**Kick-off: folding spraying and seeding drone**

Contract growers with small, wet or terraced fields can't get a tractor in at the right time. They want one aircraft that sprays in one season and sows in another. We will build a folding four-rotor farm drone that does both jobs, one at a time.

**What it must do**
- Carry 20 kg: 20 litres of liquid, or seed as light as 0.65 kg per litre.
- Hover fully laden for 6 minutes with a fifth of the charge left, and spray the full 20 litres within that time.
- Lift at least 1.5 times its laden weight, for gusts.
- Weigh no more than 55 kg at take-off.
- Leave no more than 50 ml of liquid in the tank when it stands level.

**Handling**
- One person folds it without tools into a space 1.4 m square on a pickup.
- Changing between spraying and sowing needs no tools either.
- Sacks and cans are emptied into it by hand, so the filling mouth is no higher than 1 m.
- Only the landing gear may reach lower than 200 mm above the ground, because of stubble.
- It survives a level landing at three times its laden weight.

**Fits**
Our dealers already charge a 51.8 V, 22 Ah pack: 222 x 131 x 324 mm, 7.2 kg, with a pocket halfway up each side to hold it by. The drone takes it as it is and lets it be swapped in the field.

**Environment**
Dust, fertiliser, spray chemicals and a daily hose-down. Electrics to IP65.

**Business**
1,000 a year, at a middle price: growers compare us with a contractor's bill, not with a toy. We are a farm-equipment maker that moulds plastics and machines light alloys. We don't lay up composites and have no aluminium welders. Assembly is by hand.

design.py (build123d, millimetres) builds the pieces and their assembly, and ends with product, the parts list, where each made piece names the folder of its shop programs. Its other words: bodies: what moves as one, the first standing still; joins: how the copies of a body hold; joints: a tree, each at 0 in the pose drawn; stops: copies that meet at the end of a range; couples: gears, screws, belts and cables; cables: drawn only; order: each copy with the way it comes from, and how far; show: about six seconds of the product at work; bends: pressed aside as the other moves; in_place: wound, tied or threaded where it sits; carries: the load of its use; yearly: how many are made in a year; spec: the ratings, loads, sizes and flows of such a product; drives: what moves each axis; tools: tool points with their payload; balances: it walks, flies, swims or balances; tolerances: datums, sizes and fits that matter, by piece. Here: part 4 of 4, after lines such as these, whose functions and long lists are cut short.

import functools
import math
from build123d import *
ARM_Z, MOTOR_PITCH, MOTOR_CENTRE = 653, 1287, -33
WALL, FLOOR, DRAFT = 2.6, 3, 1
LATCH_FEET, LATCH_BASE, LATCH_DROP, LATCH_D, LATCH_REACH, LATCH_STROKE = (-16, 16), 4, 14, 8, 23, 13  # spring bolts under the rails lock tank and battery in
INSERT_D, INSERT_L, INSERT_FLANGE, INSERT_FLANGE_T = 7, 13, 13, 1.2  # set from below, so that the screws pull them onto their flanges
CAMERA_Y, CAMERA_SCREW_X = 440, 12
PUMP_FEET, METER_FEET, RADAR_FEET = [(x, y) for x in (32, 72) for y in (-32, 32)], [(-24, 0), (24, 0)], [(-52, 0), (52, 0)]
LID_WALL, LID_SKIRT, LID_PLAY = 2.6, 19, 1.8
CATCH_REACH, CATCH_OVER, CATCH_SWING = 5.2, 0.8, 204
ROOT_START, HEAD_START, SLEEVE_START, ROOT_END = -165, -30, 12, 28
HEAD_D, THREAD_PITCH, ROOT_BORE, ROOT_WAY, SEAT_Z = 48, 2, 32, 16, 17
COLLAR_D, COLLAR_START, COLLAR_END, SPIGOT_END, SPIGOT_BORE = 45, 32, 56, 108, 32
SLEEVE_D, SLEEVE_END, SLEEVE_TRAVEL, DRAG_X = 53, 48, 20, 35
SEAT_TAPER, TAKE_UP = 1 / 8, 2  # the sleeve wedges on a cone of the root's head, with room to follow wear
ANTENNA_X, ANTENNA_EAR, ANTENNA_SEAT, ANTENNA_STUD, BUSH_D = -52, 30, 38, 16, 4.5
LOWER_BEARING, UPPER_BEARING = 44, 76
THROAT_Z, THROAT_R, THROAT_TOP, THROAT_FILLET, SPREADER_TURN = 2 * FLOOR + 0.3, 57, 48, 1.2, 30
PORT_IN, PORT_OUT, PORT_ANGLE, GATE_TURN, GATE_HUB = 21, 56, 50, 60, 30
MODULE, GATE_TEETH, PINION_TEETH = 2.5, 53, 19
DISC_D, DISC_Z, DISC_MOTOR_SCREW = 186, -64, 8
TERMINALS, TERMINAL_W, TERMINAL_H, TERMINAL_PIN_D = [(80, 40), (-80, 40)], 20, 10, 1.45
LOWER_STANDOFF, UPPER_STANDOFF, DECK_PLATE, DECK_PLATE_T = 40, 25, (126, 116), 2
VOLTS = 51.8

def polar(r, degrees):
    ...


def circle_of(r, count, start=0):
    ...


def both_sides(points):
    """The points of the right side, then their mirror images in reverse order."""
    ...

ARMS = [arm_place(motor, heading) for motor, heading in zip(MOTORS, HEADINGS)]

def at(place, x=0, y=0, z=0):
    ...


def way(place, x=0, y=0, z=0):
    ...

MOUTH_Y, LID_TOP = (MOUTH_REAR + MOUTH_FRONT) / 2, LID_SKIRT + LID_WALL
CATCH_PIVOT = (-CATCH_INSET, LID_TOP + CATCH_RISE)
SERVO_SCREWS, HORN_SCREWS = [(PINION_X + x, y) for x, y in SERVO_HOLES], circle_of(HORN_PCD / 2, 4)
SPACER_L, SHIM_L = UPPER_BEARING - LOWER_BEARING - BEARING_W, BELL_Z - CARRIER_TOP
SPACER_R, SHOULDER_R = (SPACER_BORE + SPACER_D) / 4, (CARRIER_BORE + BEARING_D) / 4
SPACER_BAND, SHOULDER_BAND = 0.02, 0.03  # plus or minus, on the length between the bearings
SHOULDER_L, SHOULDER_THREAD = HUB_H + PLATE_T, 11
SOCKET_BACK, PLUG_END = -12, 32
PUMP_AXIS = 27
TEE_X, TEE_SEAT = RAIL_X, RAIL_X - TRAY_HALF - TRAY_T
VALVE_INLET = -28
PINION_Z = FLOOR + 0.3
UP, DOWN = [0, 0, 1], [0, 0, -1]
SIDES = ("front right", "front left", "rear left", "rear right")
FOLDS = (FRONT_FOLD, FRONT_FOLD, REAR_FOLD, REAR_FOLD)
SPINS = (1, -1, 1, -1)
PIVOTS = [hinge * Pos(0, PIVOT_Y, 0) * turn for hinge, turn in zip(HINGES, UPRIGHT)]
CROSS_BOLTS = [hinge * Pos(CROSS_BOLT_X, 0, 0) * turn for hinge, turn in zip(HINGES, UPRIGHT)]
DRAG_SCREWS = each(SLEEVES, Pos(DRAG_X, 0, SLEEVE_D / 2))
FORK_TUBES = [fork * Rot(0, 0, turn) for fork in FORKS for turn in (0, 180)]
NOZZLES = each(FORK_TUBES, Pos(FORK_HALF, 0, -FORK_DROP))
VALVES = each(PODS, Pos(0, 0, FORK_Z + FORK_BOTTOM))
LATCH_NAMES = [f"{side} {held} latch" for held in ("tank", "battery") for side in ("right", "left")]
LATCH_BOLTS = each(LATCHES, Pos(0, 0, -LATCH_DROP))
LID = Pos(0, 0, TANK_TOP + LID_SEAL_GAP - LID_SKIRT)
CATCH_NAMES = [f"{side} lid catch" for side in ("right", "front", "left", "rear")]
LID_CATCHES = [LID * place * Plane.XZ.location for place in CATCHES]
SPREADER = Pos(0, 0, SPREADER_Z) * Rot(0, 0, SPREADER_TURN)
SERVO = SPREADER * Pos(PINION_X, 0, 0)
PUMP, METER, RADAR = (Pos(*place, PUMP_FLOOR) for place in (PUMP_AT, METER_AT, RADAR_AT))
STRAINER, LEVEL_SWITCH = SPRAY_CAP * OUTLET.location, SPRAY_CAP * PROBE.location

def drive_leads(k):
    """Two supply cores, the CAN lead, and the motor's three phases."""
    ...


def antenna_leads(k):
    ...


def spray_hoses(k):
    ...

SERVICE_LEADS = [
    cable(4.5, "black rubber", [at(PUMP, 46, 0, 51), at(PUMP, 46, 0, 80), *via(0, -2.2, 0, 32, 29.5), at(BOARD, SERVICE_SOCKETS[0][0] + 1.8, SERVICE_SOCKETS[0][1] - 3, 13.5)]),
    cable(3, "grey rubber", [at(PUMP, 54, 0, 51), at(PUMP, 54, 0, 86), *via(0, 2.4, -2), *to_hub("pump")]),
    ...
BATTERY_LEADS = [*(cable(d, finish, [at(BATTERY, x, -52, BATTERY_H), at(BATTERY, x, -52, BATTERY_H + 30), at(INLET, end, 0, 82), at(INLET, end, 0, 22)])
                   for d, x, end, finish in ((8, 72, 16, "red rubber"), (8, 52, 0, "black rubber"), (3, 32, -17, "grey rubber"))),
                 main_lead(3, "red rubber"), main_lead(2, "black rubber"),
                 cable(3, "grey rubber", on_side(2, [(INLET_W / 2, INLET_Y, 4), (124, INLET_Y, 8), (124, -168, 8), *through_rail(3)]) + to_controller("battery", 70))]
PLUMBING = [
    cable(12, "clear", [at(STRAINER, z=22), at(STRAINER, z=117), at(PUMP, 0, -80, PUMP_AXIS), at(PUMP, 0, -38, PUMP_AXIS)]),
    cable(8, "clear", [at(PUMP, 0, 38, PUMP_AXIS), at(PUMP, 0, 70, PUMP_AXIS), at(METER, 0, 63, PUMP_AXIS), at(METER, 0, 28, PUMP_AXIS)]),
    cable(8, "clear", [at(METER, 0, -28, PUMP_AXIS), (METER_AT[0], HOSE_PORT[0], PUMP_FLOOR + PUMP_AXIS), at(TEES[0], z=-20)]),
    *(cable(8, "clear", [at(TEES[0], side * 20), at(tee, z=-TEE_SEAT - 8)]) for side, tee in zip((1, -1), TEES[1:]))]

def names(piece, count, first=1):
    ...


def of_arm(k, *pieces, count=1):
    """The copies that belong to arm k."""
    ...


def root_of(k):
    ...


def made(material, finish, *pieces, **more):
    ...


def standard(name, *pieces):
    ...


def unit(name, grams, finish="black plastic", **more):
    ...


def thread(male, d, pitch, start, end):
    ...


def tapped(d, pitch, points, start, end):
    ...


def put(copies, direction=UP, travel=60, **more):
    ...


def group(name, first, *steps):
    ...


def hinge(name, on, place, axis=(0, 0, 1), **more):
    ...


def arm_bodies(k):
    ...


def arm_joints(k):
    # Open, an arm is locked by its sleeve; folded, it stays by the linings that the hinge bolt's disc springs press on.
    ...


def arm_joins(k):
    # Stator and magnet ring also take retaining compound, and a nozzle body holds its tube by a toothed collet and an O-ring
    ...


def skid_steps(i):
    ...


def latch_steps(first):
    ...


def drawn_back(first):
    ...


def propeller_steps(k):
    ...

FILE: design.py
def arm_steps(k):
    def one(*pieces, count=1):
        return of_arm(k, *pieces, count=count)

    side, out = SIDES[k], way(ARMS[k], 1)
    lower, upper = ([f"Bearing {ring} ring-{2 * k + i}" for ring in ("outer", "inner")] for i in (1, 2))
    fork = [step for i in (2 * k, 2 * k + 1) for step in (put(f"Fork tube-{i + 1}", way(FORK_TUBES[i], 1)), put([f"Nozzle body-{i + 1}", f"Nozzle cap-{i + 1}"], DOWN))]
    linings = [put(lining, way(PIVOTS[k], z=up), 20) for lining, up in zip(one("Hinge lining", count=2), (1, -1))]
    bullets = one("Bullet plug", count=5)
    return [group(f"{side} tube", one("Arm end"), *linings, put(one("Arm tube"), out, 80), put(one("Lock sleeve"), out, 500), put(one("Drag screw"), way(DRAG_SCREWS[k], z=1)),
                  put(one("Arm bolt"), way(CROSS_BOLTS[k], z=1)),
                  put(one("Arm nut"), way(CROSS_BOLTS[k], z=-1)), put(one("Hose clip", count=2), out, 400)),
            put(f"@{side} tube", out), put(one("Hinge bolt"), way(PIVOTS[k], z=1)), put(one("Hinge spring"), way(PIVOTS[k], z=-1)), put(one("Hinge nut"), way(PIVOTS[k], z=-1)),
            group(f"{side} bell", one("Bell"), put(one("Motor shaft")), put(one("Magnet ring"), DOWN), put(one("Bell shim"), DOWN)),
            group(f"{side} mount", one("Motor mount"), put(one("Phase bush", count=3))),
            group(f"{side} motor", one("Stator carrier"), put(lower, DOWN), put(one("Bearing spacer")), put(upper), put(one("Stator")), put(f"@{side} bell"),
                  put(one("Shaft washer"), DOWN), put(one("Shaft screw"), DOWN), put(f"@{side} mount", DOWN), put(one("Motor screw", count=4), DOWN, 70),
                  put(one("Speed controller"), DOWN), put(one("Controller screw", count=2), DOWN), put(bullets[2:], out, 10), put(bullets[:2], way(ARMS[k], -1), 90)),
            put(f"@{side} motor"), put(one("Levelling screw")), put(one("Pod gasket"), DOWN),
            group(f"{side} base", one("Pod base"), put(one("Beacon lens"), travel=80)), put(f"@{side} base", DOWN), put(one("Pod screw", count=4), DOWN),
            put(one("Stalk root"), DOWN), put(one("Stalk ring"), DOWN), put(one("Stalk screw", count=3), DOWN), put(one("Stalk"), DOWN), put(one("Stalk retainer"), out),
            group(f"{side} fork", one("Fork body"), put(one("Drip valve"), DOWN), *fork), put(f"@{side} fork", DOWN),
            put(one("Hose coupler"), way(ARMS[k], y=1))]


NYLON, BLACK, ANODISED = "PA6-GF30", "black plastic", "black anodised"
MOTOR_SET = "frameless outrunner motor 9625, 100 rpm/V, 51.8 V, 5.6 N m rated, 90 A peak"
PUMP_UNIT = "diaphragm pump with brushless motor, 5 L/min 0.35 MPa, 44-61 V 150 W, with controller, IP67"
SERVO_UNIT = "sealed servo 40 x 20, 180 degrees, 2.5 N m, 5 V, with disc horn"
DISC_DRIVE = "brushless gear motor 36 mm, 51.8 V 100 W, 1100 rpm, with controller"
LATCH = "spring latch (flanged indexing plunger), 8 mm bolt, 13 mm stroke, 10-25 N, with rest position"
NOZZLE = "flat-fan nozzle 110-015 with screen, cap and 12 mm push-in body"

product = {
    "name": "Spraying and seeding quadcopter, 20 kg payload",
    "yearly": 1000,
    "pieces": {
        **made(NYLON, BLACK, "Front frame", "Rear frame", "Front bridge", "Rear cover", "Tank block", "Pinion", "Antenna clamp", "Pod base",
               "Throat", "Spray cap", "Spreader housing", "Spreader disc"),
        **made(NYLON, "#3c3e44 plastic", "Anticlockwise blade", "Clockwise blade"),
        **made("aluminium 6063-T6", ANODISED, "Right rail", "Left rail", "Stalk", "Fork tube"),
        **made("aluminium 6061-T6", ANODISED, "Skid", "Front root", "Rear root", "Bell", "Blade hub", "Hub plate", "Fork body"),
        **made("aluminium 7075-T6", ANODISED, "Root strap"),
        **made("aluminium 6061-T6", ANODISED, "Arm end", threads=[thread(True, COLLAR_D, THREAD_PITCH, (COLLAR_START, 0, 0), (COLLAR_END, 0, 0))]),
        **made("aluminium 6061-T6", ANODISED, "Lock sleeve", threads=[thread(False, COLLAR_D, THREAD_PITCH, (ROOT_END + TAKE_UP, 0, 0), (SLEEVE_END, 0, 0))]),
        **made("aluminium 6061-T6", "aluminium", "Stator carrier"),
        **made("aluminium 6061-T6", "white paint", "Handle"),
        **made("aluminium 6063-T6", "white paint", "Lid catch"),
        **made("aluminium 5052-H32", "#858c86 paint", "Battery tray"),
        **made("aluminium 5052-H32", ANODISED, "Pump tray", "Stalk ring", "Gear cover"),
        **made("aluminium A380", "black paint", "Motor mount", "Right leg socket", "Left leg socket"),
        **made("stainless steel 303", "stainless steel", "Motor shaft", "Bearing spacer", "Bell shim", "Blade bush"),
        **made("HDPE", "white plastic", "Tank"),
        **made("PP", "white plastic", "Lid"),
        **made("ASA", "#d9dcd4 plastic", "Nose cover"),
        **made("ASA", "#e6e3dc plastic", "Guard"),
        **made("PC", "#46e0a0 plastic", "Tail lens", "Beacon lens"),
        **made("acetal (POM)", "white plastic", "Gate"),
        **made("rubber EPDM", "black rubber", "Foot", "Lead seal", "Duct seal"),
        **made("foam", "black rubber", "Nose gasket", "Pod gasket", "Lid gasket", "Throat gasket", "Battery pad"),
        **made("silicone", "black rubber", "Stalk root"),
        **made("phenolic laminate", "dark grey plastic", "Deck plate"),
        **made("FR4", "green plastic", "Distribution board", "Lamp board"),
        # Every screw that runs into metal without a lock nut is set with medium threadlocker; the pod screws take 0.8 N m and the clamp screws 1.8 N m
        **standard("ISO4762 M4x10", "Motor screw", "Spreader screw"), **standard("ISO4762 M4x16", "Antenna bolt"), **standard("ISO4762 M4x30", "Hub screw"),
        **standard("ISO4762 M4x45", "Block bolt"), **standard("ISO4762 M5x10", "Shaft screw"), **standard("ISO4762 M5x65", "Clamp screw"),
        **standard("ISO4762 M6x50", "Hinge bolt"), **standard("ISO2338 3x45", "Catch pin"),
        **standard("ISO7380 M3x8", "Controller screw", "Pinion screw", "Disc motor screw", "Camera screw", "Radar screw", "Plate screw"), **standard("ISO7380 M4x8", "Tray screw"),
        **standard("ISO7380 M4x10", "Handle screw", "Disc screw"), **standard("ISO7380 M4x16", "Locating screw"), **standard("ISO4762 M4x50", "Arm bolt"),
        **standard("ISO7380 M4x25", "Levelling screw"), **standard("ISO7380 M5x45", "Leg bolt"), **standard("ISO7380 M8x10", "Terminal screw"),
        **standard("ISO10511 M4", "Rail nut", "Arm nut"), **standard("ISO7040 M5", "Leg nut"), **standard("ISO7040 M6", "Hinge nut", "Blade nut"),
        **standard("TAPPING 2.9x9.5", "Lamp screw", "Stalk retainer", "Servo screw", "Guard screw", "Gear cover screw", "Socket screw"), **standard("TAPPING 2.9x16", "Stalk screw"),
        **standard("INSERT M3x6", "Bay insert"), **standard("INSERT M4x8", "Block insert", "Throat insert"), **standard("INSERT M5x6", "Cap insert"),
        **standard("BEARING 6001", "Bearing outer ring", "Bearing inner ring"),
        **{piece: unit(f"socket cap screw M4 x {length} with captive washer 12", length / 7, "stainless steel", material="stainless steel 304",
                       threads=[thread(True, 4, 0.7, (0, 0, 21 - length), (0, 0, 1 - length))]) for piece, length in (("Rail bolt", 40), ("Pod screw", 40), ("Tray bolt", 45))},
        "Blade bolt": unit("shoulder screw ISO 7379 8 x 20, M6, class 12.9, zinc flake", 15, "zinc steel", material="alloy steel 42CrMo4",
                           threads=[thread(True, 6, 1, (0, 0, -SHOULDER_L), (0, 0, -SHOULDER_L - SHOULDER_THREAD))]),
        "Cover screw": unit("flanged button head screw ISO 7380-2 M3 x 10", 0.8, "stainless steel", material="stainless steel 304", threads=[thread(True, 3, 0.5, (0, 0, 0), (0, 0, -10))]),
        "Blade spring": unit("stack of 3 nested three-wave washers 13 x 27 x 0.2, 2.1 free, 80 N at 1.5", 2.1, "stainless steel", material="stainless spring steel 301", flexible=True),
        "Wing screw": unit("wing screw DIN 316 M5 x 6", 7, "stainless steel", material="stainless steel 304", threads=[thread(True, 5, 0.8, (0, 0, 0), (0, 0, -6))]),
        "Clamp insert": unit("flanged knurled insert M5 x 13", 3, "brass", material="brass C360", threads=tapped(5, 0.8, [(0, 0)], INSERT_L, 0)),
        "Hinge lining": unit("ground friction washer 6.2 x 14 x 1, graded from 0.8 to 1.2 in steps of 0.02", 0.2, "dark grey plastic", material="phenolic laminate"),
        "Hinge spring": unit("stack of 2 x 4 disc springs DIN 2093 A 12.5, 6.2 free, 2.4 kN at 5.75", 4, "stainless steel", material="stainless spring steel 301"),
        "Latch body": unit(LATCH, 18, ANODISED, material="aluminium 6061-T6"), "Latch bolt": unit(LATCH, 22, material="stainless steel 303"),
        "Band clamp": unit("V-band clamp 184 with over-centre lever and safety catch", 85, "stainless steel", material="stainless spring steel 301", flexible=True),
        "Access plug": unit("ribbed blanking plug 6", 0.1, material="LDPE"), "Bay vent": unit("membrane vent 14, IP67", 1.5, material="PA6"),
        "Bullet plug": unit("insulated bullet plug 5.5 mm, 100 A", 3), "Phase bush": unit("rubber lead bush 7.5 x 5", 0.2, "black rubber", material="silicone"),
        "Spreader socket": unit("keyed panel socket M14 x 1, 8 pins, 5 A, IP67", 8, threads=[thread(True, 14, 1, (0, 0, 0), (0, 0, SOCKET_BACK))]),
        "Spreader plug": unit("keyed push-pull plug, 8 pins, 5 A, IP67", 12),
        "Drag screw": unit("nylon-tipped set screw M4 x 4", 0.3, "stainless steel", threads=[thread(True, 4, 0.7, (0, 0, 0), (0, 0, -3.2))]),
        "Crush sleeve": unit("spacer sleeve 6 x 4.2 x 31", 1.2, "aluminium", material="aluminium 6061-T6"),
        "Lead bush": unit("rubber lead bush 4.5 x 3", 0.1, "black rubber", material="rubber EPDM"),
        "Shaft washer": unit("heavy washer DIN 7349 M5", 2.4, "zinc steel"),
        "Clamp washer": unit("large washer ISO 7093 M5", 1.5, "stainless steel", material="stainless steel 304"),
        "Blade washer": unit("PTFE friction washer 12.2 x 28 x 1", 1.1, "white plastic", material="PTFE"),
        "Arm tube": unit("carbon fibre tube 40 x 37 x 435, cross-drilled", 126, "#1c1c1e plastic", material="carbon fibre"),
        "Stator": unit(MOTOR_SET, 650, "copper", material="electrical steel M270-35A"),
        "Magnet ring": unit(MOTOR_SET, 235, "blackened steel", material="mild steel S235"),
        "Speed controller": unit("field-oriented speed controller potted in an aluminium case, 14S 61 V 120 A peak, CAN, with beacon LED", 140),
        "Battery": unit("lithium battery pack 14S 22 Ah 51.8 V with 200 A slow fuse, protection board, thermistor and CAN gauge", 7200, "#8a918b plastic"),
        "Battery socket": unit("potted anti-spark panel socket with two CAN pins, 250 A, 400 A peak, IP67", 65), "Battery plug": unit("anti-spark plug with two CAN pins, 250 A, 400 A peak, IP67", 55),
        "Drive fuse": unit("soldered board fuse 100 A, 75 V DC", 4, "white plastic"),
        "Drive socket": unit("board socket XT90", 8, "yellow plastic"), "Drive plug": unit("angle plug XT90", 9, "yellow plastic"),
        "Service socket": unit("board socket XT30", 1, "yellow plastic"), "Service plug": unit("angle plug XT30", 1.5, "yellow plastic"),
        "Power terminal": unit("board power terminal M8 400 A, 49 pins", 30, "tin", material="brass C360", threads=tapped(8, 1.25, [(0, 0)], TERMINAL_H, 1)),
        "Cable lug": unit("crimp lug 25 mm2 M8", 10, "tin", material="copper"),
        **{f"{which} standoff": unit(f"hexagon standoff M3 x {length}, male and female", length / 5, "brass", material="brass C360",
                                     threads=[thread(True, 3, 0.5, (0, 0, 0), (0, 0, -7)), *tapped(3, 0.5, [(0, 0)], length, length - 8)])
           for which, length in (("Lower", LOWER_STANDOFF), ("Upper", UPPER_STANDOFF))},
        "Flight controller": unit("flight controller with gyroscopes, accelerometers and barometer, 5 V 5 W", 90, ANODISED),
        "Power module": unit("power module 61 V to 5 V 8 A", 42),
        "Bus hub": unit("CAN bus hub with its own converter 61 V to 5 V 8 A and current-limited outputs", 55),
        "Radio receiver": unit("radio and video link 2.4 GHz, 5 V 3 W", 30, "grey plastic"),
        "Satellite receiver": unit("two-antenna RTK receiver, 5 V 2 W", 55, "aluminium"),
        "Position antenna": unit("helical RTK antenna, M8 stud", 30, threads=[thread(True, 8, 1.25, (0, 0, 0), (0, 0, -ANTENNA_STUD))]),
        "Radio antenna": unit("whip antenna 2.4 GHz, M8 stud", 18, threads=[thread(True, 8, 1.25, (0, 0, 0), (0, 0, -ANTENNA_STUD))]),
        "Camera": unit("sealed pilot's camera, 5 V 1.5 W", 35, threads=tapped(3, 0.5, both_sides([(CAMERA_SCREW_X, 0)]), 0, -7)),
        "Radar": unit("obstacle radar 77 GHz, 5 V 2 W", 95, threads=tapped(4, 0.7, RADAR_FEET, 0, 7)),
        "Height radar": unit("terrain-following radar 24 GHz, 5 V 1.5 W, IP67", 50, threads=tapped(3, 0.5, both_sides([(CAMERA_SCREW_X, 0)]), 0, -7)),
        "Level switch": unit("optical level sensor M12 x 1 with O-ring, 5 V", 10, threads=[thread(True, 12, 1, (0, 0, 0), (0, 0, -6))]),
        "Rail plug": unit("ribbed end plug for box section 40 x 30 x 2", 4, material="LDPE"),
        "Grommet": unit("rubber grommet 14 x 10 x 3", 1.2, "black rubber", material="rubber EPDM"),
        "Pump body": unit(PUMP_UNIT, 300, threads=tapped(4, 0.7, PUMP_FEET, 0, 7)), "Pump rotor": unit(PUMP_UNIT, 90, ANODISED),
        "Flow meter": unit("turbine flow meter 0.5-10 L/min, 8 mm push-in, 5 V", 45, threads=tapped(4, 0.7, METER_FEET, 0, 7)),
        "Bulkhead tee": unit("push-in bulkhead tee 8 mm, M14 x 1", 18, threads=[thread(True, 14, 1, (0, 0, -TEE_SEAT), (0, 0, -TEE_SEAT - 8))]),
        "Bulkhead nut": unit("thin nut M14 x 1", 3, "brass", threads=tapped(14, 1, [(0, 0)], 0, 4)),
        "Hose tee": unit("push-in tee 8 mm", 12), "Hose coupler": unit("push-in coupler 8 mm", 8), "Hose clip": unit("nylon hose clip 40 / 8", 2, material="PA6"),
        "Outlet strainer": unit("push-in tank outlet 12 mm with strainer and O-ring, M12 x 1", 10, "blue plastic", threads=[thread(True, 12, 1, (0, 0, 0), (0, 0, -6))]),
        "Drip valve": unit("diaphragm drip valve M12 with O-ring and 8 mm push-in elbow", 26, threads=[thread(True, 12, 1.75, (0, 0, 0), (0, 0, 10))]),
        "Nozzle body": unit(NOZZLE, 8), "Nozzle cap": unit(NOZZLE, 6, "#23508c plastic"),
        "Servo case": unit(SERVO_UNIT, 60), "Servo output": unit(SERVO_UNIT, 7, "aluminium", threads=tapped(3, 0.5, HORN_SCREWS, PINION_Z, PINION_Z - 5)),
        "Disc motor": unit(DISC_DRIVE, 190, ANODISED, threads=tapped(3, 0.5, circle_of(DISC_MOTOR_SCREW, 3), 0, -7)),
        "Disc shaft": unit(DISC_DRIVE, 14, "stainless steel", threads=tapped(4, 0.7, [(0, 0)], DISC_Z + 2.5, DISC_Z + 12.5)),
    },
    "bodies": {"frame": ["Right rail-1"], **{name: copies for k in range(4) for name, copies in arm_bodies(k).items()},
               **{name: [f"Latch bolt-{i}"] for i, name in enumerate(LATCH_NAMES, 1)}, **{name: [f"Lid catch-{i}"] for i, name in enumerate(CATCH_NAMES, 1)},
               "lid": ["Lid-1", "Lid gasket-1", "Handle-1", *names("Handle screw", 2), *names("Catch pin", 4)],
               "pump": ["Pump rotor-1"], "gate": ["Gate-1"], "gate pinion": ["Servo output-1", "Pinion-1", *names("Pinion screw", 4)], "disc": ["Disc shaft-1", "Spreader disc-1", "Disc screw-1"]},
    # The knurled inserts are heat-set, plugs hold by their spring contacts, and the modules stand on adhesive foam pads
    # Sealant closes the grommets and the lead and duct seals round their leads
    "joins": [*(join for k in range(4) for join in arm_joins(k)),
              *([insert, "Front frame-1", "press"] for insert in names("Clamp insert", 8) + names("Bay insert", 9)),
              *([insert, "Rear frame-1", "press"] for insert in names("Clamp insert", 8, 9)),
              *([foot, f"Skid-{i // 2 + 1}", "press"] for i, foot in enumerate(names("Foot", 4))),
              *([end, f"{side} rail-1", "press"] for end, side in zip(names("Rail plug", 4), ("Right", "Left", "Left", "Right"))),
              *([half, root_of(2 + i % 2), "clamp"] for i, half in enumerate(names("Antenna clamp", 4))),
              *([seal, "Front frame-1", "glue"] for seal in names("Lead seal", 2) + names("Duct seal", 2) + ["Nose gasket-1"]),
              *([insert, f"Tank block-{i // 2 + 1}", "press"] for i, insert in enumerate(names("Block insert", 4))),
              *([insert, "Throat-1", "press"] for insert in names("Throat insert", 6)), ["Cap insert-1", "Spray cap-1", "press"],
              *([pad, "Battery tray-1", "glue"] for pad in names("Battery pad", 4)), *([plug, "Rear cover-1", "press"] for plug in names("Access plug", 8)),
              *([pin, "Lid-1", "press"] for pin in names("Catch pin", 4)), ["Lid gasket-1", "Lid-1", "press"],
              ["Throat gasket-1", "Throat-1", "glue"], ["Throat gasket-2", "Spray cap-1", "glue"], ["Bay vent-1", "Front frame-1", "glue"],
              ["Band clamp-1", "Tank-1", "clamp"], ["Band clamp-1", "Throat-1", "clamp"],
              *([bush, root_of(2 + i % 2), "press"] for i, bush in enumerate(names("Lead bush", 4))),
              *([part, "Distribution board-1", "solder"] for part in names("Drive socket", 4) + names("Drive fuse", 4) + names("Service socket", 4) + names("Power terminal", 2)),
              *([f"{kind} plug-{i + 1}", f"{kind} socket-{i + 1}", "press"] for kind, count in (("Drive", 4), ("Service", 4), ("Battery", 1), ("Spreader", 1)) for i in range(count)),
              *([f"{part}-1", "Deck plate-1", "glue"] for part in ("Flight controller", "Power module", "Radio receiver")),
              ["Satellite receiver-1", "Deck plate-2", "glue"], ["Bus hub-1", "Deck plate-2", "glue"], ["Tail lens-1", "Rear cover-1", "glue"]],
    # Tank and battery are shut in between their seats and their latches. With band and latches open, the tank lifts out without tools.
    # To spray, the spreader is unplugged and unclamped, and the spray cap, on its hose, takes its place in the band: no liquid ever stands on the gate.
    "joints": [*(joint for k in range(4) for joint in arm_joints(k)),
               *(hinge(name, "frame", place, (1, 0, 0), type="slide", range=[0, LATCH_STROKE], holds_by=of_arm(i, "Latch body", "Latch bolt")) for i, (name, place) in enumerate(zip(LATCH_NAMES, LATCH_BOLTS))),
               hinge("lid", "frame", LID * Pos(0, MOUTH_Y, LID_SKIRT / 2), type="slide", range=[-CATCH_OVER, 60], comes_out=True, holds_by="hand", after=dict.fromkeys(CATCH_NAMES, CATCH_SWING)),
               *(hinge(name, "lid", place * Pos(CATCH_PIVOT), range=[0, CATCH_SWING], holds_by=[f"Lid catch-{i + 1}", "Tank-1"], after={"lid": -CATCH_OVER})
                 for i, (name, place) in enumerate(zip(CATCH_NAMES, LID_CATCHES))),
               hinge("pump", "frame", PUMP * Pos(60, 0, PUMP_AXIS), (1, 0, 0)), hinge("gate", "frame", SPREADER * Pos(0, 0, FLOOR), range=[0, GATE_TURN]),
               hinge("gate pinion", "frame", SERVO), hinge("disc", "frame", SPREADER * Pos(0, 0, -34))],
    "stops": [{"joint": f"{side} arm", "at": angle, "between": [f"Arm end-{k + 1}", root_of(k)]} for k, side in enumerate(SIDES) for angle in (0, FOLDS[k])],
    "bends": [["Lid gasket-1", "Tank-1"]],
    "couples": [{"follows": "gate pinion", "drive": "gate", "ratio": -GATE_TEETH / PINION_TEETH, "between": ["Pinion-1", "Gate-1"]}],
    "drives": [*({"joint": f"{side} rotor", "by": of_arm(k, "Stator", "Magnet ring"), "rated": 5.6, "peak": 8.5, "speed": 27000} for k, side in enumerate(SIDES)),
               {"joint": "pump", "by": ["Pump body-1", "Pump rotor-1"], "rated": 0.3, "peak": 0.5, "speed": 21000},
               {"joint": "gate", "by": ["Servo case-1", "Servo output-1"], "rated": 2.5, "peak": 6, "speed": 120},
               {"joint": "disc", "by": ["Disc motor-1", "Disc shaft-1"], "rated": 0.6, "peak": 1.2, "speed": 6600}],
    "tools": [{"on": "Tank-1", "at": [0, 0, ARM_Z + 40], "payload_kg": 20}],
    "carries": [{"on": ["Tank-1"], "newtons": 200}],
    # The shaft screw clamps both inner rings on the spacer, so the spacer and the carrier's shoulders are held to one length
    "tolerances": {"Stator carrier": {"datums": [[SHOULDER_R, 0, UPPER_BEARING]], "features": [{"at": [SHOULDER_R, 0, UPPER_BEARING - SPACER_L], "place": SHOULDER_BAND}]},
                   "Bearing spacer": {"datums": [[SPACER_R, 0, 0]], "features": [{"at": [SPACER_R, 0, SPACER_L], "place": SPACER_BAND}]}},
    "balances": True,
    # Supply: the 14S pack, 51.8 V, 144 A in laden hover and 360 A for seconds, through its own 200 A fuse, the 250 A anti-spark plug (the isolator) and two 25 mm2 leads to 400 A board terminals.
    # 51.8 V rail: four speed controllers, which limit themselves to 90 A, each behind its own 100 A fuse (XT90, two 6 mm2 silicone cores, bullet plugs; three 6 mm2 phases each);
    # pump (3 A), disc motor (2 A), power module and bus hub, each on a fused XT30.
    # 5 V flight rail, 8 A, from the power module: flight controller, receivers and camera only.
    # 5 V payload rail, 8 A, from the bus hub, each output limited: gate servo, radars, flow meter, level switch and tail lamp.
    # A braided sleeve guards each arm's leads through the fold
    # Every thin lead is a sheathed multi-core with its own return; the antennas' leads are coaxial, and the clear runs are hoses.
    # Signals: CAN to each speed controller, the pack (current, charge, cells, heat) and the hub, which reads the sensors and sends pulses to pump, disc motor and servo.
    # The radio disarms the drives, and they stop when its signal is lost.
    "cables": [*(lead for k in range(4) for lead in drive_leads(k) + spray_hoses(k)), *antenna_leads(2), *antenna_leads(3),
               *BATTERY_LEADS, *SERVICE_LEADS, *PLUMBING],
    # Leads and hoses are drawn in as their pieces go on, and a lock sleeve is screwed along the last of its way
    "order": [
        {"put": ["Right rail-1", "Left rail-1"]}, put(names("Rail plug", 2), [0, 1, 0]), put(names("Rail plug", 2, 3), [0, -1, 0]), put(names("Crush sleeve", 28)),
        group("front frame", "Front frame-1", put(names("Bay insert", 9) + names("Grommet", 3) + names("Lead seal", 2) + names("Duct seal", 2)),
              put(names("Clamp insert", 8) + ["Camera-1", "Height radar-1", "Bay vent-1"], DOWN), put(names("Camera screw", 2) + names("Radar screw", 2))),
        put("@front frame"), group("rear frame", "Rear frame-1", put(names("Clamp insert", 8, 9), DOWN)), put("@rear frame"), *skid_steps(0), *skid_steps(1),

        *(step for i in (0, 1) for step in (group(f"block {i + 1}", of_arm(i, "Tank block"), put(of_arm(i, "Block insert", count=2), DOWN)), put(f"@block {i + 1}", travel=80))),
        *latch_steps(1), put(names("Block bolt", 4), DOWN),
        group("pump tray", "Pump tray-1", put(["Pump body-1", "Pump rotor-1"], travel=170), put(["Flow meter-1", "Radar-1"], travel=170), put(names("Tray screw", 8), DOWN), put("Hose tee-1"),
              *(put(f"Bulkhead {part}-{i}", [side * out, 0, 0], 16) for i, side in ((1, 1), (2, -1)) for part, out in (("tee", 1), ("nut", -1))),
              put("Spreader socket-1", [1, 0, 0], 16), put("Bulkhead nut-3", [-1, 0, 0], 16)),
        put(names("Tray bolt", 8), travel=110), put("@pump tray", DOWN),
        *({"put": names("Rail nut", 2, first), "path": [[0, 0, -14], [side * 50, 0, 0]]} for first, side in ((1, 1), (7, -1))),
        group("battery tray", "Battery tray-1", put(names("Battery pad", 4), travel=200), *latch_steps(3)), put("@battery tray", DOWN), put(names("Rail nut", 4, 3), DOWN, 30),
        group("board", "Distribution board-1", put(names("Drive socket", 4) + names("Drive fuse", 4) + names("Service socket", 4) + names("Power terminal", 2))), put("@board"),
        put(names("Lower standoff", 4)), put(names("Cable lug", 2)), put(names("Terminal screw", 2)),
        put([root_of(k) for k in range(4)]), put("Front bridge-1"),
        group("tail lamp", "Tail lens-1", put("Lamp board-1", [0, 1, 0]), put(names("Lamp screw", 2), [0, 1, 0])),
        group("rear cover", "Rear cover-1", put("@tail lamp", DOWN), put("Battery socket-1"), put(names("Socket screw", 2) + names("Access plug", 8))), put("@rear cover"),
        put(names("Locating screw", 4)), put(names("Clamp washer", 16)), put(names("Clamp screw", 16)),
        *(step for k in range(4) for step in arm_steps(k)),
        put(names("Lead bush", 2)), put(names("Lead bush", 2, 3), DOWN), put(names("Antenna clamp", 2)), put(names("Antenna clamp", 2, 3), DOWN, 30), put(names("Antenna bolt", 2)), put(names("Antenna bolt", 2, 3), DOWN),
        put(names("Position antenna", 2)), put(names("Radio antenna", 2), DOWN, 20),
        put(names("Drive plug", 4) + names("Service plug", 4)), put("Deck plate-1"), put(names("Upper standoff", 4)), put(["Flight controller-1", "Power module-1", "Radio receiver-1"]),
        put("Deck plate-2"), put(names("Plate screw", 4)), put(["Satellite receiver-1", "Bus hub-1"]), put("Nose gasket-1", travel=80), put("Nose cover-1", travel=80), put(names("Cover screw", 5)),
        group("spray cap", "Spray cap-1", put("Outlet strainer-1", way(STRAINER, z=1)), put("Level switch-1", way(LEVEL_SWITCH, z=1)), put("Cap insert-1"), put("Throat gasket-2", DOWN)),
        put("@spray cap", DOWN), put("Wing screw-1", travel=20),
        group("throat", "Throat-1", put(names("Throat insert", 6), DOWN), put("Throat gasket-1")),
        group("spreader", "Spreader housing-1", put(["Disc motor-1", "Disc shaft-1"], DOWN), put(names("Disc motor screw", 3)), put(["Servo case-1", "Servo output-1"], DOWN),
              put(names("Servo screw", 4), DOWN), put("Gate-1"), put("Pinion-1"), put(names("Pinion screw", 4)), put("Gear cover-1"), put(names("Gear cover screw", 4)), put("@throat"), put(names("Spreader screw", 6), DOWN, 100),
              put("Guard-1", DOWN, 70), put(names("Guard screw", 4), DOWN), put("Spreader disc-1", DOWN), put("Disc screw-1", DOWN)),
        put("Tank-1", travel=320, aside=drawn_back(1)), put("@spreader", DOWN), {"put": ["Band clamp-1"], "in_place": "opened"}, put("Spreader plug-1", [1, 0, 0], 20),
        put("Battery-1", travel=600, aside=drawn_back(3)), put("Battery plug-1"),
        group("lid", "Lid-1", put("Handle-1"), put(names("Handle screw", 2) + ["Lid gasket-1"], DOWN)), put("@lid"),
        *(put(f"{piece}-{i}", way(place, *direction)) for i, place in enumerate(LID_CATCHES, 1) for piece, direction in (("Lid catch", (1, 0, 0)), ("Catch pin", (0, 0, 1)))),
        *(step for k in range(4) for step in propeller_steps(k))],
    "show": [{"light": True, "seconds": 0.5},
             {"move": {f"{side} rotor": 360 * spin for side, spin in zip(SIDES, SPINS)}, "seconds": 1.5},
             {"move": {**{f"{side} rotor": 1440 * spin for side, spin in zip(SIDES, SPINS)}, "pump": 1440}, "seconds": 2, "steady": True},
             {"move": {**{f"{side} rotor": 2520 * spin for side, spin in zip(SIDES, SPINS)}, "gate": GATE_TURN, "disc": 1080}, "seconds": 2, "steady": True}],
    # IP65 holds for the electrics: the nose bay is gasketed; pods and tail are wet rooms with potted units, insulated plugs and a lacquered board, and no bare joint.
    "spec": {"grams": 28800, "volts": VOLTS, "ip": 65,
             "flows": [{"of": "water", "bar": 3.5, "in": at(VALVES[0], VALVE_INLET, 0, 12), "out": at(NOZZLES[0], z=-10), "bore": 4},
                       {"of": "seed", "in": at(SPREADER, *polar(40, 180), THROAT_TOP - FLOOR), "out": at(SPREADER, *polar(40, 180), 1), "open": {"gate": GATE_TURN}, "shut": {"gate": 0}, "bore": 20}]},
}
